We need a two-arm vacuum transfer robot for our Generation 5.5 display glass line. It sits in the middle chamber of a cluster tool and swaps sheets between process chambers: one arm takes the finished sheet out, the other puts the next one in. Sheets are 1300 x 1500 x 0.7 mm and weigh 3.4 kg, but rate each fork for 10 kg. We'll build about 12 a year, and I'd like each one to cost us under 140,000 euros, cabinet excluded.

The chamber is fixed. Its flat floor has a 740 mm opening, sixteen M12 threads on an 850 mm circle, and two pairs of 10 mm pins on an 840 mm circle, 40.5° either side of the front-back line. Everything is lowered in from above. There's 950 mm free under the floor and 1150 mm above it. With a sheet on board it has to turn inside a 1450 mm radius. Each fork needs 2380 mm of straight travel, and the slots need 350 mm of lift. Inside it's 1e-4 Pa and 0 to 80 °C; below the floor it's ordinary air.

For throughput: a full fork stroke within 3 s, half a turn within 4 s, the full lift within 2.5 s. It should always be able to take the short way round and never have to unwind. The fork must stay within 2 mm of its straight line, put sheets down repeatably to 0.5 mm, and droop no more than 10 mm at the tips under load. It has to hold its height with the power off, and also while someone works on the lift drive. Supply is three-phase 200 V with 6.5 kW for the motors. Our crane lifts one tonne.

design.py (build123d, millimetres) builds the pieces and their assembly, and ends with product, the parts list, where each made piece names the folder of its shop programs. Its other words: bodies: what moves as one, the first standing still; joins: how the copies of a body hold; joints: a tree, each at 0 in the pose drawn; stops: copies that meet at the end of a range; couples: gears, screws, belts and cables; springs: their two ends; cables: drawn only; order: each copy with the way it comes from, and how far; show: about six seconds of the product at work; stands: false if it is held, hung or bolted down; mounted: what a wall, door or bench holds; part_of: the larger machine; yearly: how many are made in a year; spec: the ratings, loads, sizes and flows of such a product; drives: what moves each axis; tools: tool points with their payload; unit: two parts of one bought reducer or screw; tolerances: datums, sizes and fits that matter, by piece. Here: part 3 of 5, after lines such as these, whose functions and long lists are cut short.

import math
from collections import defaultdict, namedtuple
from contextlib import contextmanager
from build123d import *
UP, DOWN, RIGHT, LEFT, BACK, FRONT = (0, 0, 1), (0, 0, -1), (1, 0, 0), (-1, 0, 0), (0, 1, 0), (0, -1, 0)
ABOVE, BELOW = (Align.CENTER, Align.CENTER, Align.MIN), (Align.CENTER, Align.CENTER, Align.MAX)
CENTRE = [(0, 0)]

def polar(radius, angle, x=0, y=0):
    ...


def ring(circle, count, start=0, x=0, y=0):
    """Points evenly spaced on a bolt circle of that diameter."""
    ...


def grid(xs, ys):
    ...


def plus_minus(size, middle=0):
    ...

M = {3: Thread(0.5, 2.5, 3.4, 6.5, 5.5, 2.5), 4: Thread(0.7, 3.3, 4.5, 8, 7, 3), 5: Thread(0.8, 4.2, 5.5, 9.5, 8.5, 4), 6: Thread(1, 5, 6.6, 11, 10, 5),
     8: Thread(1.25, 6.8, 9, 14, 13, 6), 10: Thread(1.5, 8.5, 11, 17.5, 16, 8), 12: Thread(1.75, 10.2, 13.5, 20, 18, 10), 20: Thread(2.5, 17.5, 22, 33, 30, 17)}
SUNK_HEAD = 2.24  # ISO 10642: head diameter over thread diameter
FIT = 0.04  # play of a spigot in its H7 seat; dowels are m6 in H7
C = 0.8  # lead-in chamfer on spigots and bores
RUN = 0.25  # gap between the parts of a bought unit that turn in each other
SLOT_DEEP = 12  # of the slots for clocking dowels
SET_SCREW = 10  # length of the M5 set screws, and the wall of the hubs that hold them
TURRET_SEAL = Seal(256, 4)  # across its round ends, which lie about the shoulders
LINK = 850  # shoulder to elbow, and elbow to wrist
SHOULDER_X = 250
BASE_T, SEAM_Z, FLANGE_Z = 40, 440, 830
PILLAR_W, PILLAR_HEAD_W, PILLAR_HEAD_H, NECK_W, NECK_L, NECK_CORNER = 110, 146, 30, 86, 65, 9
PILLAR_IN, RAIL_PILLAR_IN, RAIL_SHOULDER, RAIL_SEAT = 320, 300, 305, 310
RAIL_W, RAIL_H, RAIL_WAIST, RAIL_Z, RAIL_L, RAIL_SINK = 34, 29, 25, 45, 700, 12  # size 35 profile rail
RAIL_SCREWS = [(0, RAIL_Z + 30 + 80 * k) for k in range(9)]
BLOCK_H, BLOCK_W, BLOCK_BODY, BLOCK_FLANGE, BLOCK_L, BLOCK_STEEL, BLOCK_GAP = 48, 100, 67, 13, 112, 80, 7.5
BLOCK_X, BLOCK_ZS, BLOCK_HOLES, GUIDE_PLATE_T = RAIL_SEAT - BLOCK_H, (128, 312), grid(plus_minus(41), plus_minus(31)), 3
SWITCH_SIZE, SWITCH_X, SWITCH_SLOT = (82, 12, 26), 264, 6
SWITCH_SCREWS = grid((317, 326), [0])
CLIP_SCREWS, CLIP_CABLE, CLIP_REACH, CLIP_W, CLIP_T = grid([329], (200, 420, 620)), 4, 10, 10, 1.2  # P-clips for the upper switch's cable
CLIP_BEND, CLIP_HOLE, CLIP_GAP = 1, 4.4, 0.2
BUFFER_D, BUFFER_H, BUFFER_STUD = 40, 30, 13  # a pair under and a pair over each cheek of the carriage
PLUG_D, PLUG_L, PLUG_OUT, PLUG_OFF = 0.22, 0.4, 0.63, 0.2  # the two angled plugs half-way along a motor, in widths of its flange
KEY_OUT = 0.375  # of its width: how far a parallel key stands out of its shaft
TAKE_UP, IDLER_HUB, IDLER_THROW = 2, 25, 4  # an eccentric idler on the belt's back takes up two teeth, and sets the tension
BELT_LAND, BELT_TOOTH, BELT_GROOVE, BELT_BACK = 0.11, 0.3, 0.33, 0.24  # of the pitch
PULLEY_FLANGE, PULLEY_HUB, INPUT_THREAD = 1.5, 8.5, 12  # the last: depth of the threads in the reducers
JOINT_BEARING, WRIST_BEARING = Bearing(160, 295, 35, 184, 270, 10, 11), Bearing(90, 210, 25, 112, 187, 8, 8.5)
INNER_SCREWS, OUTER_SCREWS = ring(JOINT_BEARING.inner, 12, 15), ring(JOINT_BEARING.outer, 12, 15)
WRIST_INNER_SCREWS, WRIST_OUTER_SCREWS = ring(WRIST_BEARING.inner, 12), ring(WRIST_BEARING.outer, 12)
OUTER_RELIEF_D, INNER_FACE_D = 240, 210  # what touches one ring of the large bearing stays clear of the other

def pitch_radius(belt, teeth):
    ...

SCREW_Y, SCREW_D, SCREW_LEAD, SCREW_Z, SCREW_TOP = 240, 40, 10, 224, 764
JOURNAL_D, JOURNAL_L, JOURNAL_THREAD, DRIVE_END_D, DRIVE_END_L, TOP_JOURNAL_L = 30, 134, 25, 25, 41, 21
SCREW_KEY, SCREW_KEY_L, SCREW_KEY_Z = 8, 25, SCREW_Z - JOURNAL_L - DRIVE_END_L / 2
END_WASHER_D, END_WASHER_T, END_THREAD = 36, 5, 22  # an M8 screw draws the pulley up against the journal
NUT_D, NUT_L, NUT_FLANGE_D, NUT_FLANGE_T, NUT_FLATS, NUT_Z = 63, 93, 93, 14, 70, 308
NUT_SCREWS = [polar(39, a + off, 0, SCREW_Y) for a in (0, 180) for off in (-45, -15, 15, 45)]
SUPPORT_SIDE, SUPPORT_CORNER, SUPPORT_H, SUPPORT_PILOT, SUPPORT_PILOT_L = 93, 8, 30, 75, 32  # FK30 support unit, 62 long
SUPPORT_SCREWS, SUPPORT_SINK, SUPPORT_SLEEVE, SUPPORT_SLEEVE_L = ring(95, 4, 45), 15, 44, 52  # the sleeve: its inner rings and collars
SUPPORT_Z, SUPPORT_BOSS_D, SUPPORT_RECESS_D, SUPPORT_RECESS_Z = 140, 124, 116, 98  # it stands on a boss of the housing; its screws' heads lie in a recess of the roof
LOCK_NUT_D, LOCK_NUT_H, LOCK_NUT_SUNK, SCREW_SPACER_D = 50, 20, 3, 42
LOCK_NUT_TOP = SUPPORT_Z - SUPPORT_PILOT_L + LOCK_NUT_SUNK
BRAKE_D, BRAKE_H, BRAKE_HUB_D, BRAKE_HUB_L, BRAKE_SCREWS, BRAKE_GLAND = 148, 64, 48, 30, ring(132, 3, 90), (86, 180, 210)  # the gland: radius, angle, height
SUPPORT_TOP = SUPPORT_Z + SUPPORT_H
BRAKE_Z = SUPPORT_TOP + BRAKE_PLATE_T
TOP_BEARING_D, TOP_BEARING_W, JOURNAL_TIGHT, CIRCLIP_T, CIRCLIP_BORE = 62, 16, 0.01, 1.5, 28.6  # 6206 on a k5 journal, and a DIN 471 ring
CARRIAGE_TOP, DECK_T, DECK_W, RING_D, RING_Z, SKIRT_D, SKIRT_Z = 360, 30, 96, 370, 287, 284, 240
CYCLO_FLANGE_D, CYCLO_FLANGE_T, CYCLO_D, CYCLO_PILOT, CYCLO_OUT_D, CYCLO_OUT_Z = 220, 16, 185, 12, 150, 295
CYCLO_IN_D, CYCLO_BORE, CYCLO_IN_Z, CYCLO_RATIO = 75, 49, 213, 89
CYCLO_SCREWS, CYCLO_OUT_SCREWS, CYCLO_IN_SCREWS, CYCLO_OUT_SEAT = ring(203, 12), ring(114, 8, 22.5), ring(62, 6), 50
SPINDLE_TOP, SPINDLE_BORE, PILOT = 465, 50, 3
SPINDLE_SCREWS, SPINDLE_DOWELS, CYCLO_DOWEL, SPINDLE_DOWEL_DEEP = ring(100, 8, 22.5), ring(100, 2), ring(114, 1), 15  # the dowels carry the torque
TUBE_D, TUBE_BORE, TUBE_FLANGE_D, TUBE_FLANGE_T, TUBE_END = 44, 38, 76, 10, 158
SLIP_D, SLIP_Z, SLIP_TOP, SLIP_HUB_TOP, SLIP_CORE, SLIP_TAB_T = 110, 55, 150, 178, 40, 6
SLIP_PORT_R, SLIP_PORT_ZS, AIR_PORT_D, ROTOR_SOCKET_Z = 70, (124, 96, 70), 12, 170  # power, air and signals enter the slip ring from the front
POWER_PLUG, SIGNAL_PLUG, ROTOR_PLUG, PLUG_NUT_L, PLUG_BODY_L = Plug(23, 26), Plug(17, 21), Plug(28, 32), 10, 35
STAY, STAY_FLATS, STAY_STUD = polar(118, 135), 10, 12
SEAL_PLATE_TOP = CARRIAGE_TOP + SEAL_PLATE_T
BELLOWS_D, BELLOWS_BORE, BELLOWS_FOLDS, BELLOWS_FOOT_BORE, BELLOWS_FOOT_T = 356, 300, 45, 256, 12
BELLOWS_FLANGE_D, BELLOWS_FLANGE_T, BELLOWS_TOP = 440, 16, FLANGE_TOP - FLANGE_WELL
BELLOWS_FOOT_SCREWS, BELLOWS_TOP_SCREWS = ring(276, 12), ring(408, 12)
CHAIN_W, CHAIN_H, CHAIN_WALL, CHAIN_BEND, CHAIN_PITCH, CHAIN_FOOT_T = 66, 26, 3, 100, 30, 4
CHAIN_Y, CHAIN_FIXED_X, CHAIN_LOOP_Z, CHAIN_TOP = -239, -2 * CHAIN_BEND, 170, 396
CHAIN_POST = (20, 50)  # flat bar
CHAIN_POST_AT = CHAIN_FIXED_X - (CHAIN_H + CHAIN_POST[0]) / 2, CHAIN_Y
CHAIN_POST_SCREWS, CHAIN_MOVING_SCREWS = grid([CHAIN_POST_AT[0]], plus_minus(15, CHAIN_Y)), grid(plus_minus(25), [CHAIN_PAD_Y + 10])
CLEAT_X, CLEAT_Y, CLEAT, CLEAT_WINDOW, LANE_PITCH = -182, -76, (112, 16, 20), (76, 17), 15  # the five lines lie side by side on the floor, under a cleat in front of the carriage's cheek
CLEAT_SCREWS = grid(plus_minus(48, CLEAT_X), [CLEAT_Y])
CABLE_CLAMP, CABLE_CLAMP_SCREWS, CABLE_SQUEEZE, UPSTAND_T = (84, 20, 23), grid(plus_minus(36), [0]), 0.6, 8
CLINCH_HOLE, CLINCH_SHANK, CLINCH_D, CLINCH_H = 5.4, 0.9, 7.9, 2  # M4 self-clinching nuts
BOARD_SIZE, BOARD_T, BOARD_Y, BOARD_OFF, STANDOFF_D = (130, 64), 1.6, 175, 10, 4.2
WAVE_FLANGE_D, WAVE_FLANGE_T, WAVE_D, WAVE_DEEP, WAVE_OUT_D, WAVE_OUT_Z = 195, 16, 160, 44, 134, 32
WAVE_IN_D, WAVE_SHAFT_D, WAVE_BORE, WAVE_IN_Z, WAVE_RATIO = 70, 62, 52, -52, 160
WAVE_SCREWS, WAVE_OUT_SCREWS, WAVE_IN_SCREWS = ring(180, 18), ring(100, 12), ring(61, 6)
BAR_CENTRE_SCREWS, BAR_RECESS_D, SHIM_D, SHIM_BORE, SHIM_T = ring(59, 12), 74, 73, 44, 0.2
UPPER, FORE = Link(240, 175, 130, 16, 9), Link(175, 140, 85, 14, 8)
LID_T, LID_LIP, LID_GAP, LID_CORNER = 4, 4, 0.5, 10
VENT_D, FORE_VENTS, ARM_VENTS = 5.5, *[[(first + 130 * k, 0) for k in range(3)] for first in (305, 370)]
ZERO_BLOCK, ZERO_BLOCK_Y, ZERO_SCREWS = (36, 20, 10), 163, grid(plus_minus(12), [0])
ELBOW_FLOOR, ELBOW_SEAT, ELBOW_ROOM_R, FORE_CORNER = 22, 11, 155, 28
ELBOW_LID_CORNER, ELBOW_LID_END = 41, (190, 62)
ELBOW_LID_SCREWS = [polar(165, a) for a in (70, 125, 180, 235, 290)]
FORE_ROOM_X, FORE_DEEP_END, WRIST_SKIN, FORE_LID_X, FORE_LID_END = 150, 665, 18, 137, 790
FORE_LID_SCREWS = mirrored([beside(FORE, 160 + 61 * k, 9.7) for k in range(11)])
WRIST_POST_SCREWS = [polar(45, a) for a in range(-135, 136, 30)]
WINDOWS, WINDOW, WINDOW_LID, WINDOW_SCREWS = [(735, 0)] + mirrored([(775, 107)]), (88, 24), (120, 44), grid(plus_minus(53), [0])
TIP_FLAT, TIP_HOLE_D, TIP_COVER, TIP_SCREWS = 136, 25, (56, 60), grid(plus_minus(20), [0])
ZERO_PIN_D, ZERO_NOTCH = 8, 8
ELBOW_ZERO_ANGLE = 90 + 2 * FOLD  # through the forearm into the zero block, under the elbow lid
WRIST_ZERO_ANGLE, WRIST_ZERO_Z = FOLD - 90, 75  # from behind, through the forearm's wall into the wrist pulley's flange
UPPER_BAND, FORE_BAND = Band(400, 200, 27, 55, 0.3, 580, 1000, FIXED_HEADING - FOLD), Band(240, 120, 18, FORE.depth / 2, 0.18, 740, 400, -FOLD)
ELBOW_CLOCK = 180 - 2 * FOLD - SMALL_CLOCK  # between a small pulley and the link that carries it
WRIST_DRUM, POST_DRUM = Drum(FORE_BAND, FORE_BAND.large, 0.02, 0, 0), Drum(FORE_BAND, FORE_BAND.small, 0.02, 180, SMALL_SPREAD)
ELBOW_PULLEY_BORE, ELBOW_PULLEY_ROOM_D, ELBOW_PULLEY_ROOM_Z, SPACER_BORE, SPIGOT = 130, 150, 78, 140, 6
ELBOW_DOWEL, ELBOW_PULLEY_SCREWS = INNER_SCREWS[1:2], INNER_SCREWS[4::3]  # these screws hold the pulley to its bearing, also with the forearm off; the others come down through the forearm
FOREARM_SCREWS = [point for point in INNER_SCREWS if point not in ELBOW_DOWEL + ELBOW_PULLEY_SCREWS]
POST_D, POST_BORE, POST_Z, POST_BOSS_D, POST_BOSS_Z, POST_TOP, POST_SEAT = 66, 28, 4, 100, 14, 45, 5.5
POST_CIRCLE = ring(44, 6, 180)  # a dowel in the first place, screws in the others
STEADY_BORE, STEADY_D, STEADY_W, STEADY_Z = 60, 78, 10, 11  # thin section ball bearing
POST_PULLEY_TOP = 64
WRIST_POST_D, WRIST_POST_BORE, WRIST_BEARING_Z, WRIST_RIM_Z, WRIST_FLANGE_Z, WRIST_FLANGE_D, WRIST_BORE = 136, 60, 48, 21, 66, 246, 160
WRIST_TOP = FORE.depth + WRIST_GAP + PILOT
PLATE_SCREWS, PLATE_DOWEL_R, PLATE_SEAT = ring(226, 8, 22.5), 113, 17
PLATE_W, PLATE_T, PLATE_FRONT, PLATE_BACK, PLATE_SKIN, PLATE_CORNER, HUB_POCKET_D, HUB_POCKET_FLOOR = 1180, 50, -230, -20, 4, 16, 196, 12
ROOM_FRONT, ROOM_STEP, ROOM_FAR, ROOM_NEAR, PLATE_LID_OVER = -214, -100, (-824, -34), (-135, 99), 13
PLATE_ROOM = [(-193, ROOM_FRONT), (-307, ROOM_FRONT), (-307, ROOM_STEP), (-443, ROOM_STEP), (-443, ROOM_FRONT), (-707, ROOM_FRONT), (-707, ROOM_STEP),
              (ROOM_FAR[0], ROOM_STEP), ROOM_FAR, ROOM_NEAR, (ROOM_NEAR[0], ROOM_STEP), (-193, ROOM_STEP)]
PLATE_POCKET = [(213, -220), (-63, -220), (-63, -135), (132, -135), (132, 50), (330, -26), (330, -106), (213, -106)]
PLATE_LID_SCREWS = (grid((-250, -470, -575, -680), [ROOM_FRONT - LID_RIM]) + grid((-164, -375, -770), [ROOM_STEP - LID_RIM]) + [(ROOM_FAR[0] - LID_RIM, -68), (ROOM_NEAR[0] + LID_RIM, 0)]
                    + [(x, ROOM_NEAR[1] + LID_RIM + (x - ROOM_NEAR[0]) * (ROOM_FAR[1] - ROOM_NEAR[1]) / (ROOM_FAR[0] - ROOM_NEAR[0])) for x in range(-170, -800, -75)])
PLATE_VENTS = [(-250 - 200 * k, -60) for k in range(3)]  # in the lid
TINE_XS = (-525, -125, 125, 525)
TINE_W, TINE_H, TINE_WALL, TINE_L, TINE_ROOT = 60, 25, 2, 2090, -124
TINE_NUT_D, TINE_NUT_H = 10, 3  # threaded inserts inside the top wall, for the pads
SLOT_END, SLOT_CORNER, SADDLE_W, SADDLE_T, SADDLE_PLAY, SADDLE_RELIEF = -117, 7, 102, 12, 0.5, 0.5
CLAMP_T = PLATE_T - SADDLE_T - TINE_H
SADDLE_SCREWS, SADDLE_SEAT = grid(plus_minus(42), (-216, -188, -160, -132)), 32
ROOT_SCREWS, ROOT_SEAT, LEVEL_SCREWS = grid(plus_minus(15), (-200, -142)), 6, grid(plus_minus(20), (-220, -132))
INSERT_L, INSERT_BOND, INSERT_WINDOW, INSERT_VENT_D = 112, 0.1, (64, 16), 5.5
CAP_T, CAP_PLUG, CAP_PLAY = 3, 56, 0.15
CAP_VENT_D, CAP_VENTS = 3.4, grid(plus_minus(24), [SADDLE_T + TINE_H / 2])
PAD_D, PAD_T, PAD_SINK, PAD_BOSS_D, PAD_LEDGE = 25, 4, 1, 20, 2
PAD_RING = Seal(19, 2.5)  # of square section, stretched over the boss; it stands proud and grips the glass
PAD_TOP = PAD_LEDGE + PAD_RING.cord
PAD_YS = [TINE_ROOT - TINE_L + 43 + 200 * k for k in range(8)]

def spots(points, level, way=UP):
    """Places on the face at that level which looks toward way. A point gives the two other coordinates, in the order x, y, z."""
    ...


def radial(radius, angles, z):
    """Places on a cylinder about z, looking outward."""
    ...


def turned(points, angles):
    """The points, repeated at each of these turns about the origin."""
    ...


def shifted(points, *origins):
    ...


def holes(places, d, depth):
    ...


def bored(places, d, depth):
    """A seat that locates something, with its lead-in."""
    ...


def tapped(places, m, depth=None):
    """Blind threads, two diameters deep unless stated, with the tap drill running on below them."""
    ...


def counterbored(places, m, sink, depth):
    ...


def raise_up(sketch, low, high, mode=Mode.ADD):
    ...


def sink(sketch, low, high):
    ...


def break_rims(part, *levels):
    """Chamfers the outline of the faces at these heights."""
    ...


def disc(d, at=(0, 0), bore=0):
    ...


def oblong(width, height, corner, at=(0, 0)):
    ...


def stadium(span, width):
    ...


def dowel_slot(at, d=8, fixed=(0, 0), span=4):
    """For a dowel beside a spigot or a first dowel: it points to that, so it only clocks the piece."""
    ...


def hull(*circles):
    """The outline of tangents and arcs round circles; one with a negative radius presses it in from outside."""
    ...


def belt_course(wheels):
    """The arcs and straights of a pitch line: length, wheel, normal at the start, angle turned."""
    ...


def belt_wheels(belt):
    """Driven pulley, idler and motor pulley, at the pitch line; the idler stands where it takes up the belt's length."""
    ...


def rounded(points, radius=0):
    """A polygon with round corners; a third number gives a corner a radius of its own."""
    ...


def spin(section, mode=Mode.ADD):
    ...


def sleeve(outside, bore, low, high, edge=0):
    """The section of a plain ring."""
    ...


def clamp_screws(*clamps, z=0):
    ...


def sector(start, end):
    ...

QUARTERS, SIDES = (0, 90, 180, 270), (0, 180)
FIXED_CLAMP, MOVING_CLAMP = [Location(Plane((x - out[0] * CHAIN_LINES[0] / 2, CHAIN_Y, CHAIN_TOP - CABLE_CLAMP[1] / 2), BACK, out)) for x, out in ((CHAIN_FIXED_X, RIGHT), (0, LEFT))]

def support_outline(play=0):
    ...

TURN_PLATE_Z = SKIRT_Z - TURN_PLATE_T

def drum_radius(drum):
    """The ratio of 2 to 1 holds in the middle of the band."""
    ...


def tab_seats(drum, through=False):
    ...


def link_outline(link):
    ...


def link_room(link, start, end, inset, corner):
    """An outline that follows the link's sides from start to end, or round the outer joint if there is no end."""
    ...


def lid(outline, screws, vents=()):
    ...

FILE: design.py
def post_pulley_section():
    rim, low = drum_radius(POST_DRUM), STEADY_Z + STEADY_W + 0.3
    return [(POST_BORE / 2, POST_TOP, C), (STEADY_BORE / 2, POST_TOP), (STEADY_BORE / 2, low, C), (POST_D / 2, low), (POST_D / 2, ELBOW_FLOOR + 1), (rim, ELBOW_FLOOR + 1, 0.4),
            (rim, POST_PULLEY_TOP, C), (POST_BORE / 2, POST_PULLEY_TOP, C)]


def make_post_pulley():
    with BuildPart() as part:
        spin(post_pulley_section())
        counterbored(spots(POST_CIRCLE[1:], POST_PULLEY_TOP), 8, 8.5, POST_PULLEY_TOP - POST_TOP)
        holes(spots(POST_CIRCLE[:1], POST_PULLEY_TOP), 8, POST_PULLEY_TOP - POST_TOP)
        tab_seats(POST_DRUM)
    return part.part


# ================================================================ forearms and wrists
def forearm_outline():
    with BuildSketch() as outline:
        add(link_outline(FORE))
        with Locations((LINK + TIP_FLAT, 0)):
            Rectangle(FORE.outer, FORE.outer, align=(Align.MIN, Align.CENTER), mode=Mode.SUBTRACT)
    return outline.sketch


def elbow_outline(radius, corner):
    x, y = ELBOW_LID_END
    return hull((0, 0, radius), (x, -y, corner), (x, y, corner))


def elbow_room():
    return elbow_outline(ELBOW_ROOM_R, FORE_CORNER)


def elbow_lid_outline(grow=0):
    return elbow_outline(FORE.inner - LID_LIP + grow, ELBOW_LID_CORNER + grow)


def fore_room(end=None):
    return link_room(FORE, FORE_ROOM_X, end, FORE.wall, FORE_CORNER)


def fore_lid_recess(grow=LID_GAP):
    return link_room(FORE, FORE_LID_X - grow, FORE_LID_END + grow, LID_LIP - grow, LID_CORNER + grow)


def fore_lid_outline(side):
    with BuildSketch() as outline:
        add(fore_lid_recess(0))
        add(disc(2 * (FORE.outer - FORE.wall), (LINK, 0)), mode=Mode.SUBTRACT)
        if side > 0:  # it lies beside the elbow's lid
            add(elbow_lid_outline(LID_GAP), mode=Mode.SUBTRACT)
    return outline.sketch


def window_lid_outline(grow=0, at=(0, 0)):
    return oblong(WINDOW_LID[0] + 2 * grow, WINDOW_LID[1] + 2 * grow, 6 + grow, at)


def from_closed(side, depth):
    """The height in a forearm of what lies that far from its closed face: the lower forearm's underside, the upper one's top."""
    return depth if side > 0 else FORE.depth - depth


def forearm_dowel_slot(side):
    return dowel_slot(*turned(ELBOW_DOWEL, [-side * ELBOW_CLOCK]), 10)


def forearm_zero_holes(side):
    """For the elbow and for the wrist."""
    wrist = radial(FORE.outer, [side * WRIST_ZERO_ANGLE], from_closed(side, WRIST_ZERO_Z))
    return spots([polar(ZERO_BLOCK_Y, side * ELBOW_ZERO_ANGLE)], FORE.depth), [Pos(LINK, 0) * place for place in wrist]


def forearm(side):
    top, opens = FORE.depth, UP if side > 0 else DOWN
    shut = (0, 0, -side)

    def hollow(outline, depth):
        sink(outline, *sorted((from_closed(side, depth), from_closed(side, top))))

    with BuildPart() as part:
        raise_up(forearm_outline(), 0, top)
        break_rims(part, 0, top)
        sink(elbow_room(), ELBOW_FLOOR, top)
        sink(elbow_lid_outline(LID_GAP), top - LID_T, top)
        hollow(fore_room(), WRIST_SKIN)
        hollow(fore_room(FORE_DEEP_END), FORE.skin)
        hollow(fore_lid_recess(), top - LID_T)
        bored(spots([(LINK, 0)], from_closed(side, WRIST_SKIN), opens), WRIST_POST_D, PILOT)
        bored(spots(CENTRE, 0, DOWN), INNER_FACE_D, PILOT)
        bored(spots(CENTRE, ELBOW_FLOOR), STEADY_D + FIT / 2, ELBOW_FLOOR)  # the bearing floats; the post holds its inner ring
        counterbored(spots(turned(FOREARM_SCREWS, [-side * ELBOW_CLOCK]), ELBOW_FLOOR), 10, ELBOW_FLOOR - ELBOW_SEAT, ELBOW_FLOOR)
        sink(forearm_dowel_slot(side), PILOT, PILOT + SLOT_DEEP)
        counterbored(spots(shifted(WRIST_POST_SCREWS, (LINK, 0)), from_closed(side, 0), shut), 8, 8.5, WRIST_SKIN)
        tapped(spots(ELBOW_LID_SCREWS, top - LID_T) + spots(FORE_LID_SCREWS, from_closed(side, top - LID_T), opens), 4)
        holes(spots([(0, FORE_BAND.z)], LINK + TIP_FLAT, RIGHT), TIP_HOLE_D, FORE.wall)  # to see how the bands run
        holes(spots(shifted(TIP_SCREWS, (0, FORE_BAND.z)), LINK + TIP_FLAT, RIGHT), 4, FORE.wall)
        for places, depth in zip(forearm_zero_holes(side), (top, FORE.wall + 1)):
            holes(places, ZERO_PIN_D, depth)
        if side < 0:
            for at in WINDOWS:  # to measure the bands' tension
                sink(window_lid_outline(LID_GAP, at), top - LID_T, top)
                sink(oblong(*WINDOW, 7, at), top - WRIST_SKIN, top)
            tapped(spots(shifted(WINDOW_SCREWS, *WINDOWS), top - LID_T), 4, 7.5)
            holes(spots(FORE_VENTS, top), VENT_D, FORE.skin)
    return part.part


def make_lower_forearm():
    return forearm(1)


def make_upper_forearm():
    return forearm(-1)


def make_elbow_lid():
    return lid(elbow_lid_outline(), ELBOW_LID_SCREWS)


def make_lower_forearm_lid():
    return lid(fore_lid_outline(1), FORE_LID_SCREWS, FORE_VENTS)


def make_upper_forearm_lid():
    return lid(fore_lid_outline(-1), FORE_LID_SCREWS)


def make_window_lid():
    return lid(window_lid_outline(), WINDOW_SCREWS)


def tip_cover_outline():
    return oblong(*TIP_COVER, 4)


def make_tip_cover():
    return lid(tip_cover_outline(), TIP_SCREWS)


def wrist_post_section():
    low, top, outside, spigot = WRIST_SKIN - PILOT, WRIST_BEARING_Z + SPIGOT, (WRIST_POST_D - FIT) / 2, (WRIST_BEARING.bore - FIT) / 2
    return [(WRIST_POST_BORE / 2, low, C), (outside, low, C), (outside, WRIST_BEARING_Z, C), (spigot, WRIST_BEARING_Z), (spigot, top, C), (WRIST_POST_BORE / 2, top, C)]


def make_wrist_post():
    with BuildPart() as part:
        spin(wrist_post_section())
        tapped(spots(WRIST_POST_SCREWS, WRIST_SKIN - PILOT, DOWN) + spots(WRIST_INNER_SCREWS, WRIST_BEARING_Z), 8)
    return part.part


WRIST_SEAT = WRIST_BEARING_Z + WRIST_BEARING.width
PLATE_DOWEL = [(0, PLATE_DOWEL_R)]


def wrist_pulley_section():
    rim, flange = drum_radius(WRIST_DRUM), (WRIST_FLANGE_D - FIT) / 2
    return [(WRIST_BEARING.d / 2, WRIST_RIM_Z, C), (rim, WRIST_RIM_Z, C), (rim, WRIST_FLANGE_Z), (flange, WRIST_FLANGE_Z, C), (flange, WRIST_TOP, C), (WRIST_BORE / 2, WRIST_TOP, C),
            (WRIST_BORE / 2, WRIST_SEAT, C), (WRIST_BEARING.d / 2, WRIST_SEAT)]


WRIST_ZERO_FLOOR = WRIST_FLANGE_D / 2 - ZERO_NOTCH


def wrist_zero_slot():
    return Plane.XZ.offset(-WRIST_ZERO_FLOOR) * dowel_slot((0, WRIST_ZERO_Z), ZERO_PIN_D)


def make_wrist_pulley():
    with BuildPart() as part:
        spin(wrist_pulley_section())
        holes(spots(WRIST_OUTER_SCREWS, WRIST_TOP), 8, WRIST_TOP - WRIST_SEAT)
        tapped(spots(PLATE_SCREWS, WRIST_TOP), 8)
        holes(spots(PLATE_DOWEL, WRIST_TOP), 8, 10)
        extrude(wrist_zero_slot(), ZERO_NOTCH, dir=BACK, mode=Mode.SUBTRACT)
        tab_seats(WRIST_DRUM, through=True)
    return part.part


# ================================================================ forks
PLATE_TINES = [(x - SHOULDER_X, 0) for x in TINE_XS]

def plate_outline():
    left, right = plus_minus(PLATE_W / 2 - 3, -SHOULDER_X)
    return hull((left, PLATE_FRONT + 3, 3), (right, PLATE_FRONT + 3, 3), (right, PLATE_BACK - 3, 3), (0, 0, FORE.outer), (left, PLATE_BACK - 3, 3))


def plate_lid_outline(grow=0):
    with BuildSketch() as outline:
        add(rounded(PLATE_ROOM, PLATE_CORNER))
        offset(amount=PLATE_LID_OVER + grow)
    return outline.sketch


def root_outline(width, x=0, front=PLATE_FRONT, end=SLOT_END):
    """Open toward the plate's front, with round corners at the end."""
    return rounded([(x - width / 2, front), (x + width / 2, front), (x + width / 2, end, SLOT_CORNER), (x - width / 2, end, SLOT_CORNER)])


def wrist_plate(side):
    """z = 0 is the face toward the forearm and the lid lies opposite. The upper plate hangs upside down, so its saddles lie on the lid's side."""
    under, over = ((0, DOWN), (PLATE_T, UP))[::side]
    saddle = sorted((under[0], under[0] + side * SADDLE_T))
    with BuildPart() as part:
        raise_up(plate_outline(), 0, PLATE_T)
        bored(spots(CENTRE, 0, DOWN), WRIST_FLANGE_D, PILOT)
        sink(disc(HUB_POCKET_D), HUB_POCKET_FLOOR, PLATE_T)
        holes(spots(CENTRE, HUB_POCKET_FLOOR), VENT_D, HUB_POCKET_FLOOR)  # vents the hollow of the wrist
        for room in (PLATE_ROOM, PLATE_POCKET):
            sink(rounded(room, PLATE_CORNER), PLATE_SKIN, PLATE_T)
        sink(plate_lid_outline(LID_GAP), PLATE_T - LID_T, PLATE_T)
        for x, _ in PLATE_TINES:
            sink(root_outline(TINE_W + SADDLE_PLAY, x), 0, PLATE_T)
            sink(root_outline(SADDLE_W + SADDLE_PLAY, x), *saddle)
        counterbored(spots(shifted(SADDLE_SCREWS, *PLATE_TINES), *over), 5, PLATE_T - SADDLE_T - SADDLE_SEAT, PLATE_T - SADDLE_T)
        counterbored(spots(PLATE_SCREWS, PLATE_T), 8, PLATE_T - PILOT - PLATE_SEAT, PLATE_T)
        sink(dowel_slot(*PLATE_DOWEL), 0, PILOT + SLOT_DEEP)
        tapped(spots(PLATE_LID_SCREWS, PLATE_T - LID_T), 4)
    return part.part


def make_lower_wrist_plate():
    return wrist_plate(1)


def make_upper_wrist_plate():
    return wrist_plate(-1)


def saddle_relief():
    return oblong(TINE_W + 2 * SADDLE_PLAY, SLOT_END - PLATE_FRONT + 20, 9, (0, (SLOT_END + PLATE_FRONT) / 2))


def make_tine_saddle():
    """The tine's insert stands on its four levelling screws; the tube itself stays clear of it."""
    with BuildPart() as part:
        raise_up(root_outline(SADDLE_W, end=SLOT_END - SADDLE_PLAY), 0, SADDLE_T)
        sink(saddle_relief(), SADDLE_T - SADDLE_RELIEF, SADDLE_T)
        for screws, m in ((SADDLE_SCREWS, 5), (ROOT_SCREWS, 6), (LEVEL_SCREWS, 8)):
            holes(spots(screws, SADDLE_T), m, SADDLE_T)
    return part.part


TINE_TOP, TINE_TIP = SADDLE_T + TINE_H, TINE_ROOT - TINE_L


def make_tine_clamp():
    with BuildPart() as part:
        raise_up(root_outline(TINE_W, end=SLOT_END - SADDLE_PLAY), TINE_TOP, PLATE_T)
        counterbored(spots(ROOT_SCREWS, PLATE_T), 6, CLAMP_T - ROOT_SEAT, CLAMP_T)
    return part.part


PAD_THREADS = spots(grid([0], PAD_YS[1:]), TINE_TOP)


def make_tine():
    """A high-modulus carbon-fibre tube, which comes cut, drilled and with its inserts bonded in."""
    with BuildPart() as part:
        with BuildSketch(Plane.XZ.offset(-TINE_ROOT)):
            with Locations((0, SADDLE_T + TINE_H / 2)):
                Rectangle(TINE_W, TINE_H)
                Rectangle(TINE_W - 2 * TINE_WALL, TINE_H - 2 * TINE_WALL, mode=Mode.SUBTRACT)
        extrude(amount=TINE_L)
        with Locations(*PAD_THREADS):
            Cylinder(TINE_NUT_D / 2, TINE_WALL + TINE_NUT_H, align=BELOW)
        holes(PAD_THREADS, 4, TINE_WALL + TINE_NUT_H)
        holes(spots([(0, PAD_YS[0])], TINE_TOP), M[4].clear, TINE_WALL)
        holes(spots(ROOT_SCREWS, TINE_TOP), M[6].clear, TINE_H)
        holes(spots(LEVEL_SCREWS, SADDLE_T, DOWN), M[8].clear, TINE_WALL)  # the levelling screws bear on the insert
    return part.part


TINE_MIDDLE, TINE_BORE_W, TINE_BORE_H = SADDLE_T + TINE_H / 2, TINE_W - 2 * TINE_WALL, TINE_H - 2 * TINE_WALL
INSERT_Z, INSERT_TOP = plus_minus(TINE_BORE_H / 2 - INSERT_BOND, TINE_MIDDLE)
PLUG_W, PLUG_H = TINE_BORE_W - 2 * CAP_PLAY, TINE_BORE_H - 2 * CAP_PLAY
PLUG_TOP = TINE_MIDDLE + PLUG_H / 2


def insert_outline():
    return oblong(TINE_BORE_W - 2 * INSERT_BOND, INSERT_L, 4, (0, TINE_ROOT - INSERT_L / 2))


def insert_window():
    return Pos(0, TINE_ROOT - INSERT_L / 2) * Rot(0, 0, 90) * stadium(*INSERT_WINDOW)


def make_tine_insert():
    """Bonded into the tine's root with low-outgassing epoxy, and hardened: it takes all the clamp's force, and is the seat of the levelling screws. Its bore vents the tine."""
    with BuildPart() as part:
        raise_up(insert_outline(), INSERT_Z, INSERT_TOP)
        sink(insert_window(), INSERT_Z, INSERT_TOP)
        holes(spots([(0, TINE_MIDDLE)], TINE_ROOT, BACK), INSERT_VENT_D, INSERT_L)
        holes(spots(ROOT_SCREWS, INSERT_TOP), M[6].clear, TINE_BORE_H)
    return part.part


def cap_outlines():
    """The cap's face and its plug, across the tine and up."""
    return oblong(TINE_W, TINE_H, 1, (0, TINE_MIDDLE)), oblong(PLUG_W - 16, PLUG_H, 3, (0, TINE_MIDDLE))


def make_tine_cap():
    """The screw of the first pad draws its plug up against the tine's wall."""
    face, plug = cap_outlines()
    with BuildPart() as part:
        extrude(Plane.XZ.offset(-TINE_TIP) * face, CAP_T, dir=FRONT)
        extrude(Plane.XZ.offset(-TINE_TIP) * plug, CAP_PLUG, dir=BACK)
        holes(spots([(0, PAD_YS[0])], PLUG_TOP), 4, PLUG_H)
        holes(spots(CAP_VENTS, TINE_TIP - CAP_T, FRONT), CAP_VENT_D, CAP_T)
    return part.part


def pad_section():
    head, seat, bore = SUNK_HEAD * 4 / 2, PAD_T - PAD_SINK, M[4].clear / 2
    return [(bore, 0), (PAD_D / 2, 0), (PAD_D / 2, PAD_LEDGE, 0.3), (PAD_BOSS_D / 2, PAD_LEDGE), (PAD_BOSS_D / 2, PAD_T, 0.3), (head + PAD_SINK, PAD_T), (bore, seat - head + bore)]


def make_pad():
    with BuildPart() as part:
        spin(pad_section())
    return part.part


def make_wrist_plate_lid():
    return lid(plate_lid_outline(), PLATE_LID_SCREWS, PLATE_VENTS)


# ================================================================ standard parts
def hexagon(flats):
    with BuildSketch() as sketch:
        RegularPolygon(flats / 2, 6, major_radius=False)
    return sketch.sketch


def screw(m, length, head, key):
    """A shank from the tip up to the head's section, which ends on the top face."""
    top = head[-1][1]
    with BuildPart() as part:
        spin([(0, -length), (m / 2, -length, m / 10), *head, (0, top)])
        sink(hexagon(key), top - 0.4 * m, top)
    return part.part


def make_cap_screw(m, length):
    return screw(m, length, [(m / 2, 0), (M[m].head / 2, 0), (M[m].head / 2, m, m / 10)], M[m].key)


def make_button_screw(m, length):
    return screw(m, length, [(m / 2, 0), (0.95 * m, 0), (0.95 * m, 0.08 * m), (0.76 * m, 0.36 * m), (0.4 * m, 0.55 * m)], 0.6 * m)


def make_sunk_screw(m, length):
    return screw(m, length, [(m / 2, (1 - SUNK_HEAD) * m / 2), (SUNK_HEAD * m / 2, 0)], 0.6 * m)


def make_set_screw(m, length):
    return screw(m, length, [(m / 2, 0)], m / 2)


def plain(section):
    with BuildPart() as part:
        spin(section)
    return part.part


def make_dowel(d, length):
    return plain(sleeve(d, 0, 0, length, d / 10))


def make_standoff():
    return plain(sleeve(STANDOFF_D, 3, 0, BOARD_OFF))


def make_clinch_nut():
    return plain([(2, -CLINCH_SHANK), (CLINCH_HOLE / 2, -CLINCH_SHANK), (CLINCH_HOLE / 2, 0), (CLINCH_D / 2, 0), (CLINCH_D / 2, CLINCH_H), (2, CLINCH_H)])


def make_o_ring(bore, cord):
    with BuildPart() as part:
        Torus((bore + cord) / 2, cord / 2)
    return part.part


def make_friction_shim():
    with BuildPart() as part:
        raise_up(disc(SHIM_D, bore=SHIM_BORE), 0, SHIM_T)
        holes(spots(BAR_CENTRE_SCREWS, SHIM_T), M[8].clear, SHIM_T)
    return part.part


def make_pad_ring():
    return plain(sleeve(PAD_RING.bore + 2 * PAD_RING.cord, PAD_RING.bore, PAD_LEDGE, PAD_TOP))


def make_turret_o_ring():
    bore, cord = TURRET_SEAL
    with BuildPart() as part:
        with BuildSketch(Plane.YZ):
            with Locations(((bore + cord) / 2, 0)):
                Circle(cord / 2)
        sweep(path=stadium(2 * SHOULDER_X, bore + cord).wire())
    return part.part


# ================================================================ bought units, drawn from outside
def race(d, z, gap=0):
    """Where two parts of a unit run in each other: a ridge round the inner one, in a groove of the outer one. Listed upward."""
    return [(d / 2 + gap, z - 2), (d / 2 + gap + 2, z), (d / 2 + gap, z + 2)]


def inner_part(bore, d, low, high, z):
    edge = (0.5,) * bool(bore)
    return [(bore / 2, low, *edge), (d / 2, low, 0.5), *race(d, z), (d / 2, high, 0.5), (bore / 2, high, *edge)]


def outer_part(outside, d, z):
    """outside: the steps of its outline from the bottom to the top."""
    return [(d / 2 + RUN, outside[0][1]), *outside, (d / 2 + RUN, outside[-1][1]), *race(d, z, RUN)[::-1]]


def inner_ring(bore, d, width):
    return inner_part(bore, (bore + d) / 2, 0, width, width / 2)


def outer_ring(bore, d, width):
    return outer_part([(d / 2, 0, 0.5), (d / 2, width, 0.5)], (bore + d) / 2, width / 2)


def make_inner_ring(*size):
    return plain(inner_ring(*size))


def make_outer_ring(*size):
    return plain(outer_ring(*size))


def bolted_ring(bearing, section, places):
    with BuildPart() as part:
        spin(section(*bearing[:3]))
        counterbored(places, bearing.m, bearing.sink, bearing.width)
    return part.part


def make_joint_inner_ring():
    return bolted_ring(JOINT_BEARING, inner_ring, spots(INNER_SCREWS, JOINT_BEARING.width))


def make_joint_outer_ring():
    return bolted_ring(JOINT_BEARING._replace(d=JOINT_BEARING.d - FIT), outer_ring, spots(OUTER_SCREWS, JOINT_BEARING.width))


def make_wrist_inner_ring():
    return bolted_ring(WRIST_BEARING, inner_ring, spots(WRIST_INNER_SCREWS, WRIST_BEARING.width))


def make_wrist_outer_ring():
    return bolted_ring(WRIST_BEARING._replace(d=WRIST_BEARING.d - FIT), outer_ring, spots(WRIST_OUTER_SCREWS, 0, DOWN))


def rail_section(gap=0):
    """Seen from above: the seat, the waist for the balls, the head."""
    w, waist, top = RAIL_W / 2 + gap, RAIL_WAIST / 2 + gap, RAIL_SEAT - RAIL_H - gap
    return rounded([(x, way * y) for way in (1, -1) for x, y in [(RAIL_SEAT, w), (RAIL_SEAT - 10, w), (RAIL_SEAT - 14, waist), (top + 11, waist), (top + 7, w), (top, w)][::way]])


def make_rail():
    with BuildPart() as part:
        raise_up(rail_section(), RAIL_Z, RAIL_Z + RAIL_L)
        counterbored(spots(RAIL_SCREWS, RAIL_SEAT - RAIL_H, LEFT), 8, RAIL_SINK, RAIL_H)
    return part.part


def make_rail_block():
    depth = BLOCK_H - BLOCK_GAP
    with BuildPart() as part:
        raise_up(oblong(depth - 1, BLOCK_BODY, 1, (BLOCK_X + (depth + 1) / 2, 0)), *plus_minus(BLOCK_L / 2))
        raise_up(oblong(BLOCK_FLANGE, BLOCK_W, 1, (BLOCK_X + BLOCK_FLANGE / 2, 0)), *plus_minus(BLOCK_STEEL / 2))
        sink(rail_section(FIT), *plus_minus(BLOCK_L / 2))
        holes(spots(BLOCK_HOLES, BLOCK_X + BLOCK_FLANGE, RIGHT), M[8].clear, BLOCK_FLANGE)
    return part.part


def make_limit_switch():
    length, thick, high = SWITCH_SIZE
    with BuildPart() as part:
        raise_up(oblong(length, thick, 1, (SWITCH_X + length / 2, (PILLAR_W + thick) / 2)), *plus_minus(high / 2))
        with BuildSketch(Plane.XZ.offset(-PILLAR_W / 2)):  # to set where it trips
            with Locations(*SWITCH_SCREWS):
                SlotCenterToCenter(SWITCH_SLOT, M[4].clear, rotation=90)
        extrude(amount=-thick, mode=Mode.SUBTRACT)
    return part.part


def make_cable_clip():
    """The cable runs along y above the origin, and the screw stands at +x."""
    loop, bend, end = (CLIP_CABLE + CLIP_T) / 2, CLIP_BEND + CLIP_T / 2, CLIP_REACH + CLIP_W / 2
    middle, leg = loop + CLIP_T / 2, 1.5 * CLIP_T + CLIP_GAP
    fall = math.degrees(math.asin((middle - leg - bend) / (loop + bend)))
    knee = polar(loop + bend, fall)[0]
    with BuildPart() as part:
        with BuildLine(Plane.XZ) as path:
            Line((end, CLIP_T / 2), (0, CLIP_T / 2))
            CenterArc((0, middle), loop, -90, -270 - fall)
            CenterArc((knee, leg + bend), bend, 180 - fall, 90 + fall)
            Line((knee, leg), (end, leg))
        with BuildSketch(Plane((end, 0, CLIP_T / 2), BACK, LEFT)):
            Rectangle(CLIP_W, CLIP_T)
        sweep(path=path.line)
        holes(spots([(CLIP_REACH, 0)], middle), CLIP_HOLE, middle)
        fillet(part.edges().filter_by(Axis.Z).group_by(Axis.X)[-1], 0.4 * CLIP_W)
    return part.part


def make_cable_cleat():
    # Its rubber insert, which grips the cables, is left out
    with BuildPart() as part:
        raise_up(oblong(*CLEAT[:2], 3, (CLEAT_X, CLEAT_Y)), BASE_T, BASE_T + CLEAT[2])
        sink(oblong(CLEAT_WINDOW[0], CLEAT[1], 0, (CLEAT_X, CLEAT_Y)), BASE_T, BASE_T + CLEAT_WINDOW[1])
        holes(spots(CLEAT_SCREWS, BASE_T + CLEAT[2]), M[5].clear, CLEAT[2])
    return part.part


def make_lift_buffer():
    return plain([(0, -BUFFER_STUD), (4, -BUFFER_STUD, 0.8), (4, 0), (BUFFER_D / 2, 0), (BUFFER_D / 2, BUFFER_H, 2), (0, BUFFER_H)])


JOURNAL_Z = SCREW_Z - JOURNAL_L
CIRCLIP_Z = SCREW_TOP + TOP_BEARING_W
SCREW_KEYS = [Pos(DRIVE_END_D / 2, 0, SCREW_KEY_Z), Pos(JOURNAL_D / 2, 0, SCREW_Z - BRAKE_HUB_L / 2)]  # of the pulley and of the brake
END_SCREW = spots(CENTRE, JOURNAL_Z - DRIVE_END_L, DOWN)


def key_outline(shaft, key, play=0):
    """Of a parallel key toward +x, seen along the shaft."""
    reach = shaft / 2 + KEY_OUT * key + 8 * play
    return oblong(reach, key + play, 0, (reach / 2, 0))


def make_ball_screw():
    end, journal, seat, groove_top = JOURNAL_Z - DRIVE_END_L, JOURNAL_D / 2, (JOURNAL_D + JOURNAL_TIGHT) / 2, CIRCLIP_Z + CIRCLIP_T + 0.1
    with BuildPart() as part:
        spin([(0, end), (DRIVE_END_D / 2, end, C), (DRIVE_END_D / 2, JOURNAL_Z), (journal, JOURNAL_Z), (journal, SCREW_Z), (SCREW_D / 2, SCREW_Z, C), (SCREW_D / 2, SCREW_TOP, C),
              (seat, SCREW_TOP), (seat, CIRCLIP_Z), (CIRCLIP_BORE / 2, CIRCLIP_Z), (CIRCLIP_BORE / 2, groove_top), (journal, groove_top),
              (journal, SCREW_TOP + TOP_JOURNAL_L, C), (0, SCREW_TOP + TOP_JOURNAL_L)])
        add([place * make_screw_key() for place in SCREW_KEYS], mode=Mode.SUBTRACT)
        tapped(END_SCREW, 8, END_THREAD)
    return part.part


def make_screw_key():
    with BuildPart() as part:
        with BuildSketch(Plane.YZ.offset(KEY_OUT * SCREW_KEY)):
            SlotOverall(SCREW_KEY_L, SCREW_KEY, rotation=90)
        extrude(amount=1 - SCREW_KEY)
    return part.part


def make_end_washer():
    return plain(sleeve(END_WASHER_D, M[8].clear, 0, END_WASHER_T, 0.5))


def make_ball_nut():
    low = NUT_Z - NUT_FLANGE_T
    with BuildPart() as part:
        raise_up(disc(NUT_FLANGE_D, (0, SCREW_Y)), low, NUT_Z)
        raise_up(oblong(NUT_FLANGE_D, NUT_FLATS, 0, (0, SCREW_Y)), low, NUT_Z, Mode.INTERSECT)
        raise_up(disc(NUT_D, (0, SCREW_Y)), NUT_Z, low + NUT_L)
        holes(spots([(0, SCREW_Y)], low, DOWN), SCREW_D, NUT_L)
        holes(spots(NUT_SCREWS, NUT_Z), M[8].clear, NUT_FLANGE_T)
    return part.part


def make_screw_support():
    low, top, pilot = SUPPORT_Z - SUPPORT_PILOT_L, SUPPORT_TOP, (SUPPORT_PILOT - FIT) / 2
    with BuildPart() as part:
        spin(outer_part([(pilot, low, C), (pilot, top)], SUPPORT_SLEEVE, SUPPORT_Z))
        with BuildSketch(Plane.XY.offset(SUPPORT_Z)):
            add(support_outline())
            Circle(pilot - 2, mode=Mode.SUBTRACT)
        extrude(amount=SUPPORT_H)
        holes(spots(CENTRE, low, DOWN), LOCK_NUT_D + 5, LOCK_NUT_SUNK + 1)
        counterbored(spots(SUPPORT_SCREWS, top), 10, SUPPORT_SINK, SUPPORT_H)
    return part.part


def make_support_sleeve():
    return plain(inner_part(JOURNAL_D, SUPPORT_SLEEVE, LOCK_NUT_TOP, LOCK_NUT_TOP + SUPPORT_SLEEVE_L, SUPPORT_Z))


def make_screw_brake():
    radius, angle, z = BRAKE_GLAND
    with BuildPart() as part:
        spin(outer_part([(BRAKE_D / 2, BRAKE_Z, C), (BRAKE_D / 2, BRAKE_Z + BRAKE_H, C)], BRAKE_HUB_D, SCREW_Z - BRAKE_HUB_L / 2))
        with Locations(*radial(radius, [angle], z)):
            Cylinder(7, radius - BRAKE_D / 3, align=BELOW)
        holes(spots(BRAKE_SCREWS, BRAKE_Z + BRAKE_H), M[6].clear, BRAKE_H)
    return part.part


def make_screw_brake_hub():
    """The lock nut clamps it against the screw's shoulder."""
    with BuildPart() as part:
        spin(inner_part(JOURNAL_D, BRAKE_HUB_D, SCREW_Z - BRAKE_HUB_L, SCREW_Z, SCREW_Z - BRAKE_HUB_L / 2))
        sink(key_outline(JOURNAL_D, SCREW_KEY, FIT), SCREW_Z - BRAKE_HUB_L, SCREW_Z)
    return part.part


def make_lock_nut():
    with BuildPart() as part:
        spin(sleeve(LOCK_NUT_D, JOURNAL_D, LOCK_NUT_TOP - LOCK_NUT_H, LOCK_NUT_TOP, 1))
        with Locations(*radial(LOCK_NUT_D / 2, QUARTERS, LOCK_NUT_TOP - LOCK_NUT_H / 2)):
            Box(LOCK_NUT_H, LOCK_NUT_H, 4, mode=Mode.SUBTRACT)
    return part.part


def make_circlip():
    with BuildPart() as part:
        raise_up(disc(JOURNAL_D + 6, bore=CIRCLIP_BORE), CIRCLIP_Z, CIRCLIP_Z + CIRCLIP_T)
        sink(sector(-8, 8), CIRCLIP_Z, CIRCLIP_Z + CIRCLIP_T)
    return part.part


def servo_plugs(servo, end=0):
    """The middle of the power plug and of the encoder plug, or their ends toward the shaft (-1) or the rear (1)."""
    return [(PLUG_OUT * servo.side, y, (servo.length + end * PLUG_L * servo.side) / 2) for y in plus_minus(PLUG_OFF * servo.side)]


def make_servo(servo):
    """The flange's face lies on z = 0 and the shaft points down; brake and encoder are under the rear cap."""
    screws, side = ring(servo.circle, 4, 45), servo.side
    with BuildPart() as part:
        raise_up(oblong(side, side, 0.08 * side), 0, servo.length - 0.3 * side)
        raise_up(disc(0.9 * side), servo.length - 0.3 * side, servo.length)
        raise_up(disc(servo.pilot - FIT), -PILOT, 0)
        holes(spots(screws, servo.length), 0.3 * side, servo.length - servo.flange)
        holes(spots(screws, servo.flange), M[servo.m].clear, servo.flange)
        for x, y, z in servo_plugs(servo):
            with Locations((x, y, z)):
                Cylinder(PLUG_D * side / 2, PLUG_L * side)
                Box(PLUG_D * side, 0.8 * PLUG_D * side, PLUG_D * side, align=(Align.MAX, Align.CENTER, Align.CENTER))
        spin([(0, -PILOT), (servo.shaft / 2 + RUN, -PILOT), *race(servo.shaft, side / 4, RUN), (servo.shaft / 2 + RUN, side / 2 + RUN), (0, side / 2 + RUN)], Mode.SUBTRACT)
    return part.part


def make_servo_shaft(servo):
    with BuildPart() as part:
        spin(inner_part(0, servo.shaft, -servo.reach, servo.side / 2, servo.side / 4))
        raise_up(key_outline(servo.shaft, servo.key), 3 - servo.reach, -0.2 * servo.reach)
    return part.part


def toothed(belt, teeth):
    radius = pitch_radius(belt, teeth)
    with BuildSketch() as wheel:
        Circle(radius - BELT_LAND * belt.pitch)
        with PolarLocations(radius - 2 * BELT_LAND * belt.pitch, teeth):
            Circle(BELT_GROOVE * belt.pitch, mode=Mode.SUBTRACT)
    return wheel.sketch


def hub_middle(belt):
    return belt.width / 2 + 1 + PULLEY_FLANGE + PULLEY_HUB / 2


def hub_screw(belt, bore):
    """The set screw lies opposite the key."""
    return radial(bore / 2 + SET_SCREW, [180], hub_middle(belt))


def make_keyed_pulley(belt, teeth, bore, key):
    """About the belt's middle, with the hub on top. Only a motor's pulley has flanges, so that the belt slides off the other."""
    face, top = belt.width / 2 + 1, hub_middle(belt) + PULLEY_HUB / 2
    with BuildPart() as part:
        raise_up(toothed(belt, teeth), -face, face)
        for low in (-face - PULLEY_FLANGE, face) if teeth == belt.driver else ():
            raise_up(disc(2 * pitch_radius(belt, teeth) + 5), low, low + PULLEY_FLANGE)
        raise_up(disc(bore + 2 * SET_SCREW), face, top)
        for outline in (disc(bore), key_outline(bore, key, FIT)):
            sink(outline, -top, top)
        holes(hub_screw(belt, bore), 5, SET_SCREW + 1)
    return part.part


def make_reducer_pulley(belt, bore, screws, m):
    """Its spigot enters the reducer's hollow input shaft, whose end lies on z = 0."""
    with BuildPart() as part:
        raise_up(toothed(belt, belt.driven), -belt.width - 1, 0)
        raise_up(disc(bore - FIT), 0, PILOT)
        sink(disc(bore - 3), -belt.width - 1, PILOT)
        holes(spots(screws, 0), M[m].clear, belt.width + 1)
    return part.part


def on_belt(course, along, inset):
    """The point that lies so far along the pitch line from the far side of the large pulley, and so far inside it."""
    _, large, start, _ = course[0]
    along += large[2] * math.radians((180 - start) % 360)
    for length, (x, y, radius), start, turn in 2 * course:
        if along < length:
            return polar(radius - inset, start + turn * along / length, x, y) if turn else polar(along, start + 90, *polar(radius - inset, start, x, y))
        along -= length


def make_belt(belt):
    wheels = belt_wheels(belt)

    def loop(grow):
        return hull(*[(x, y, radius + grow) for x, y, radius in wheels])

    with BuildPart() as part:
        with BuildSketch():
            add(loop(BELT_BACK * belt.pitch))
            add(loop(-BELT_LAND * belt.pitch), mode=Mode.SUBTRACT)
            with Locations(*[on_belt(belt_course(wheels), k * belt.pitch, 2 * BELT_LAND * belt.pitch) for k in range(belt.teeth)]):
                Circle(BELT_TOOTH * belt.pitch)
        extrude(amount=belt.width / 2, both=True)
    return part.part


def idler_end(belt):
    return -belt.width / 2 - 2


def make_idler_hub(belt, seat):
    """About the belt's middle; it hangs from a face at the height of seat. A key in its socket turns it about its screw."""
    low = idler_end(belt)
    with BuildPart() as part:
        spin(inner_part(0, IDLER_HUB, low, seat - belt.z, 0))
        holes(spots([(-IDLER_THROW, 0)], low, DOWN), M[8].clear, seat - belt.z - low)
        sink(Pos(IDLER_HUB / 2 - 5, 0) * hexagon(5), low, low + 6)
    return part.part


def make_idler_roller(belt):
    return plain(outer_part([(belt.idler / 2, z, 0.5) for z in plus_minus(belt.width / 2 + 1)], IDLER_HUB, 0))


CYCLO_LOW, CYCLO_RACE = SKIRT_Z - CYCLO_PILOT, SKIRT_Z + 30


def make_cycloidal_case():
    body, flange, face = (CYCLO_D - FIT) / 2, (CYCLO_FLANGE_D - FIT) / 2, SKIRT_Z + CYCLO_FLANGE_T
    with BuildPart() as part:
        spin(outer_part([(body, CYCLO_LOW, C), (body, SKIRT_Z), (flange, SKIRT_Z), (flange, face, C), (body, face), (body, CYCLO_OUT_Z - 6, C)], CYCLO_OUT_D - FIT, CYCLO_RACE))
        holes(spots(CYCLO_SCREWS, face), M[8].clear, CYCLO_FLANGE_T)
    return part.part


def make_cycloidal_carrier():
    rim = (CYCLO_OUT_D - FIT) / 2
    with BuildPart() as part:
        spin(outer_part([(rim, CYCLO_LOW), *race(2 * rim, CYCLO_RACE), (rim, CYCLO_OUT_Z, C)], CYCLO_IN_D, CYCLO_RACE))
        counterbored(spots(CYCLO_OUT_SCREWS, CYCLO_LOW, DOWN), 10, CYCLO_OUT_Z - CYCLO_OUT_SEAT - CYCLO_LOW, CYCLO_OUT_Z - CYCLO_LOW)
        holes(spots(CYCLO_DOWEL, CYCLO_OUT_Z), 10, SPINDLE_DOWEL_DEEP)
    return part.part


def make_cycloidal_input():
    with BuildPart() as part:
        spin(inner_part(CYCLO_BORE, CYCLO_IN_D, CYCLO_IN_Z, CYCLO_OUT_Z - 7, CYCLO_RACE))
        tapped(spots(CYCLO_IN_SCREWS, CYCLO_IN_Z, DOWN), 5, INPUT_THREAD)
    return part.part


def make_wave_housing():
    body = (WAVE_D - FIT) / 2
    with BuildPart() as part:
        spin(outer_part([(body, -WAVE_DEEP, C), (body, 0), (WAVE_FLANGE_D / 2, 0), (WAVE_FLANGE_D / 2, WAVE_FLANGE_T, C), (body, WAVE_FLANGE_T), (body, WAVE_OUT_Z - 4, C)], WAVE_IN_D, -WAVE_DEEP / 2))
        spin([(0, -RUN), (WAVE_OUT_D / 2 + RUN, -RUN), *race(WAVE_OUT_D, WAVE_FLANGE_T, RUN), (WAVE_OUT_D / 2 + RUN, WAVE_OUT_Z), (0, WAVE_OUT_Z)], Mode.SUBTRACT)
        holes(spots(WAVE_SCREWS, WAVE_FLANGE_T), M[6].clear, WAVE_FLANGE_T)
    return part.part


def make_wave_output():
    with BuildPart() as part:
        spin(inner_part(WAVE_SHAFT_D + 2 * RUN, WAVE_OUT_D, 0, WAVE_OUT_Z, WAVE_FLANGE_T))
        tapped(spots(WAVE_OUT_SCREWS, WAVE_OUT_Z), 8, INPUT_THREAD)
    return part.part


def make_wave_input():
    with BuildPart() as part:
        spin([(WAVE_BORE / 2, WAVE_IN_Z), (WAVE_IN_D / 2, WAVE_IN_Z), *race(WAVE_IN_D, -WAVE_DEEP / 2), (WAVE_IN_D / 2, -RUN), (WAVE_SHAFT_D / 2, -RUN),
              (WAVE_SHAFT_D / 2, WAVE_OUT_Z + 1), (WAVE_BORE / 2, WAVE_OUT_Z + 1)])
        tapped(spots(WAVE_IN_SCREWS, WAVE_IN_Z, DOWN), 4, INPUT_THREAD)
    return part.part


def make_seal_housing(seal):
    pilot = (seal.pilot - FIT) / 2
    with BuildPart() as part:
        spin(outer_part([(pilot, -seal.thick, C), (pilot, 0), (seal.flange / 2, 0), (seal.flange / 2, seal.thick, C), (seal.body / 2, seal.thick), (seal.body / 2, seal.height, C)],
                        seal.shaft + 2 * SET_SCREW, seal.height / 2))
        holes(spots(seal.screws, seal.thick), M[seal.m].clear, seal.thick)
    return part.part


def collar_screws(bore, z):
    return radial((bore - FIT) / 2 + SET_SCREW, (0, 90), z)


def sleeve_screws(seal):
    return collar_screws(seal.shaft, (seal.height + seal.sleeve) / 2)


def make_seal_sleeve(seal):
    with BuildPart() as part:
        spin(inner_part(seal.shaft, seal.shaft + 2 * SET_SCREW, -seal.thick, seal.sleeve, seal.height / 2))
        holes([at * Pos(0, 0, 1) for at in sleeve_screws(seal)], 5, SET_SCREW + 2)
    return part.part


SLIP_SCREWS = collar_screws(TUBE_D, (TUBE_END + SLIP_HUB_TOP) / 2)
SLIP_PORTS = spots(grid([0], SLIP_PORT_ZS), -SLIP_PORT_R, FRONT)


def make_slip_ring_stator():
    with BuildPart() as part:
        raise_up(hull((0, 0, SLIP_D / 3), (*STAY, STAY_FLATS)), SLIP_TOP - SLIP_TAB_T, SLIP_TOP)
        raise_up(disc(SLIP_D), SLIP_Z, SLIP_TOP)
        for port, d in zip(SLIP_PORTS, (POWER_PLUG.thread, AIR_PORT_D, SIGNAL_PLUG.thread)):
            with Locations(port):
                Cylinder(d / 2, SLIP_PORT_R - SLIP_D / 3, align=BELOW)
        spin([(0, SLIP_Z + 10), (SLIP_CORE / 2 + RUN, SLIP_Z + 10), *race(SLIP_CORE, SLIP_TOP - 20, RUN), (SLIP_CORE / 2 + RUN, SLIP_TOP), (0, SLIP_TOP)], Mode.SUBTRACT)
        holes(spots([STAY], SLIP_TOP), M[6].clear, SLIP_TAB_T)
    return part.part


def make_slip_ring_rotor():
    collar = TUBE_D / 2 + SET_SCREW
    with BuildPart() as part:
        spin([(0, SLIP_Z + 11), (SLIP_CORE / 2, SLIP_Z + 11), *race(SLIP_CORE, SLIP_TOP - 20), (SLIP_CORE / 2, SLIP_TOP + 1), (collar, SLIP_TOP + 1), (collar, SLIP_HUB_TOP, C),
              (TUBE_D / 2, SLIP_HUB_TOP, C), (TUBE_D / 2, TUBE_END), (ROTOR_PLUG.thread / 2, TUBE_END), (ROTOR_PLUG.thread / 2, ROTOR_SOCKET_Z), (0, ROTOR_SOCKET_Z)])
        holes([at * Pos(0, 0, 1) for at in SLIP_SCREWS], 5, SET_SCREW + 2)
    return part.part


def make_plug(plug):
    """The end of its socket lies on z = 0; contacts and key are left out"""
    return plain([(0, 0), (plug.thread / 2, 0), (plug.thread / 2, -PLUG_NUT_L), (plug.d / 2, -PLUG_NUT_L, 0.5), (plug.d / 2, PLUG_BODY_L, 1), (0, PLUG_BODY_L)])


def make_stay():
    with BuildPart() as part:
        raise_up(hexagon(STAY_FLATS), SLIP_TOP, TURN_PLATE_Z)
        raise_up(disc(6), TURN_PLATE_Z, TURN_PLATE_Z + STAY_STUD)
        tapped(spots(CENTRE, SLIP_TOP, DOWN), 6)
    return part.part


BELLOWS_LOW = SEAL_PLATE_TOP + BELLOWS_FOOT_T

def make_bellows_top():
    with BuildPart() as part:
        spin(sleeve(BELLOWS_FLANGE_D, BELLOWS_BORE, BELLOWS_TOP, BELLOWS_TOP + BELLOWS_FLANGE_T, C))
        counterbored(spots(BELLOWS_TOP_SCREWS, BELLOWS_TOP + BELLOWS_FLANGE_T), 8, 9, BELLOWS_FLANGE_T)
    return part.part


def make_bellows():
    """Drawn stretched, with the carriage at the bottom."""
    step = (BELLOWS_TOP - BELLOWS_LOW) / (2 * BELLOWS_FOLDS)
    folds = [((BELLOWS_D - 4 if k % 2 else BELLOWS_BORE) / 2, BELLOWS_LOW + k * step) for k in range(2 * BELLOWS_FOLDS + 1)]
    return plain([(r + 2, z) for r, z in folds] + folds[::-1])


def make_bellows_foot():
    with BuildPart() as part:
        spin(sleeve(BELLOWS_D, BELLOWS_FOOT_BORE, SEAL_PLATE_TOP, BELLOWS_LOW, C))
        holes(spots(BELLOWS_FOOT_SCREWS, BELLOWS_LOW), M[8].clear, BELLOWS_FOOT_T)
    return part.part


def chain_loop(high):
    """Seen along y: down the post, round the bend and up to the carriage."""
    with BuildSketch() as loop:
        for grow, mode in ((high / 2, Mode.ADD), (-high / 2, Mode.SUBTRACT)):
            with Locations((-CHAIN_BEND, CHAIN_LOOP_Z + CHAIN_TOP / 2)):
                SlotCenterToCenter(CHAIN_TOP, 2 * (CHAIN_BEND + grow), rotation=90, mode=mode)
        for x, top in ((CHAIN_FIXED_X, CARRIAGE_TOP + CHAIN_FOOT_T), (0, CARRIAGE_TOP - RUN)):
            with Locations((x, top)):
                Rectangle(2 * CHAIN_BEND, CHAIN_TOP, align=(Align.CENTER, Align.MIN), mode=Mode.SUBTRACT)
    return Plane.XZ.offset(-CHAIN_Y) * loop.sketch


def chain_upstand(clamp):
    """The strain relief plate of an end bracket, with the threads for a cable clamp."""
    x = (clamp * Pos(0, 0, -UPSTAND_T / 2)).position.X
    raise_up(oblong(UPSTAND_T, CABLE_CLAMP[0], 0, (x, CHAIN_Y)), CARRIAGE_TOP, CHAIN_TOP)
    holes(clamp_screws(clamp), 5, UPSTAND_T)


def make_cable_chain():
    inside = CHAIN_W - 2 * CHAIN_WALL
    with BuildPart() as part:
        extrude(chain_loop(CHAIN_H), CHAIN_W / 2, both=True)
        extrude(chain_loop(CHAIN_H - 2 * CHAIN_WALL), inside / 2, both=True, mode=Mode.SUBTRACT)
        with Locations(*[(-CHAIN_BEND, CHAIN_Y, z) for z in range(CHAIN_LOOP_Z + CHAIN_PITCH // 2, CARRIAGE_TOP - CHAIN_PITCH // 2, CHAIN_PITCH)]):
            Box(3 * CHAIN_BEND, inside, CHAIN_PITCH / 2, mode=Mode.SUBTRACT)  # between the cross bars
        raise_up(oblong(*CHAIN_POST, 0, CHAIN_POST_AT), CARRIAGE_TOP, CARRIAGE_TOP + CHAIN_FOOT_T)
        holes(spots(CHAIN_POST_SCREWS, CARRIAGE_TOP + CHAIN_FOOT_T), M[5].clear, CHAIN_FOOT_T)
        chain_upstand(FIXED_CLAMP)
    return part.part
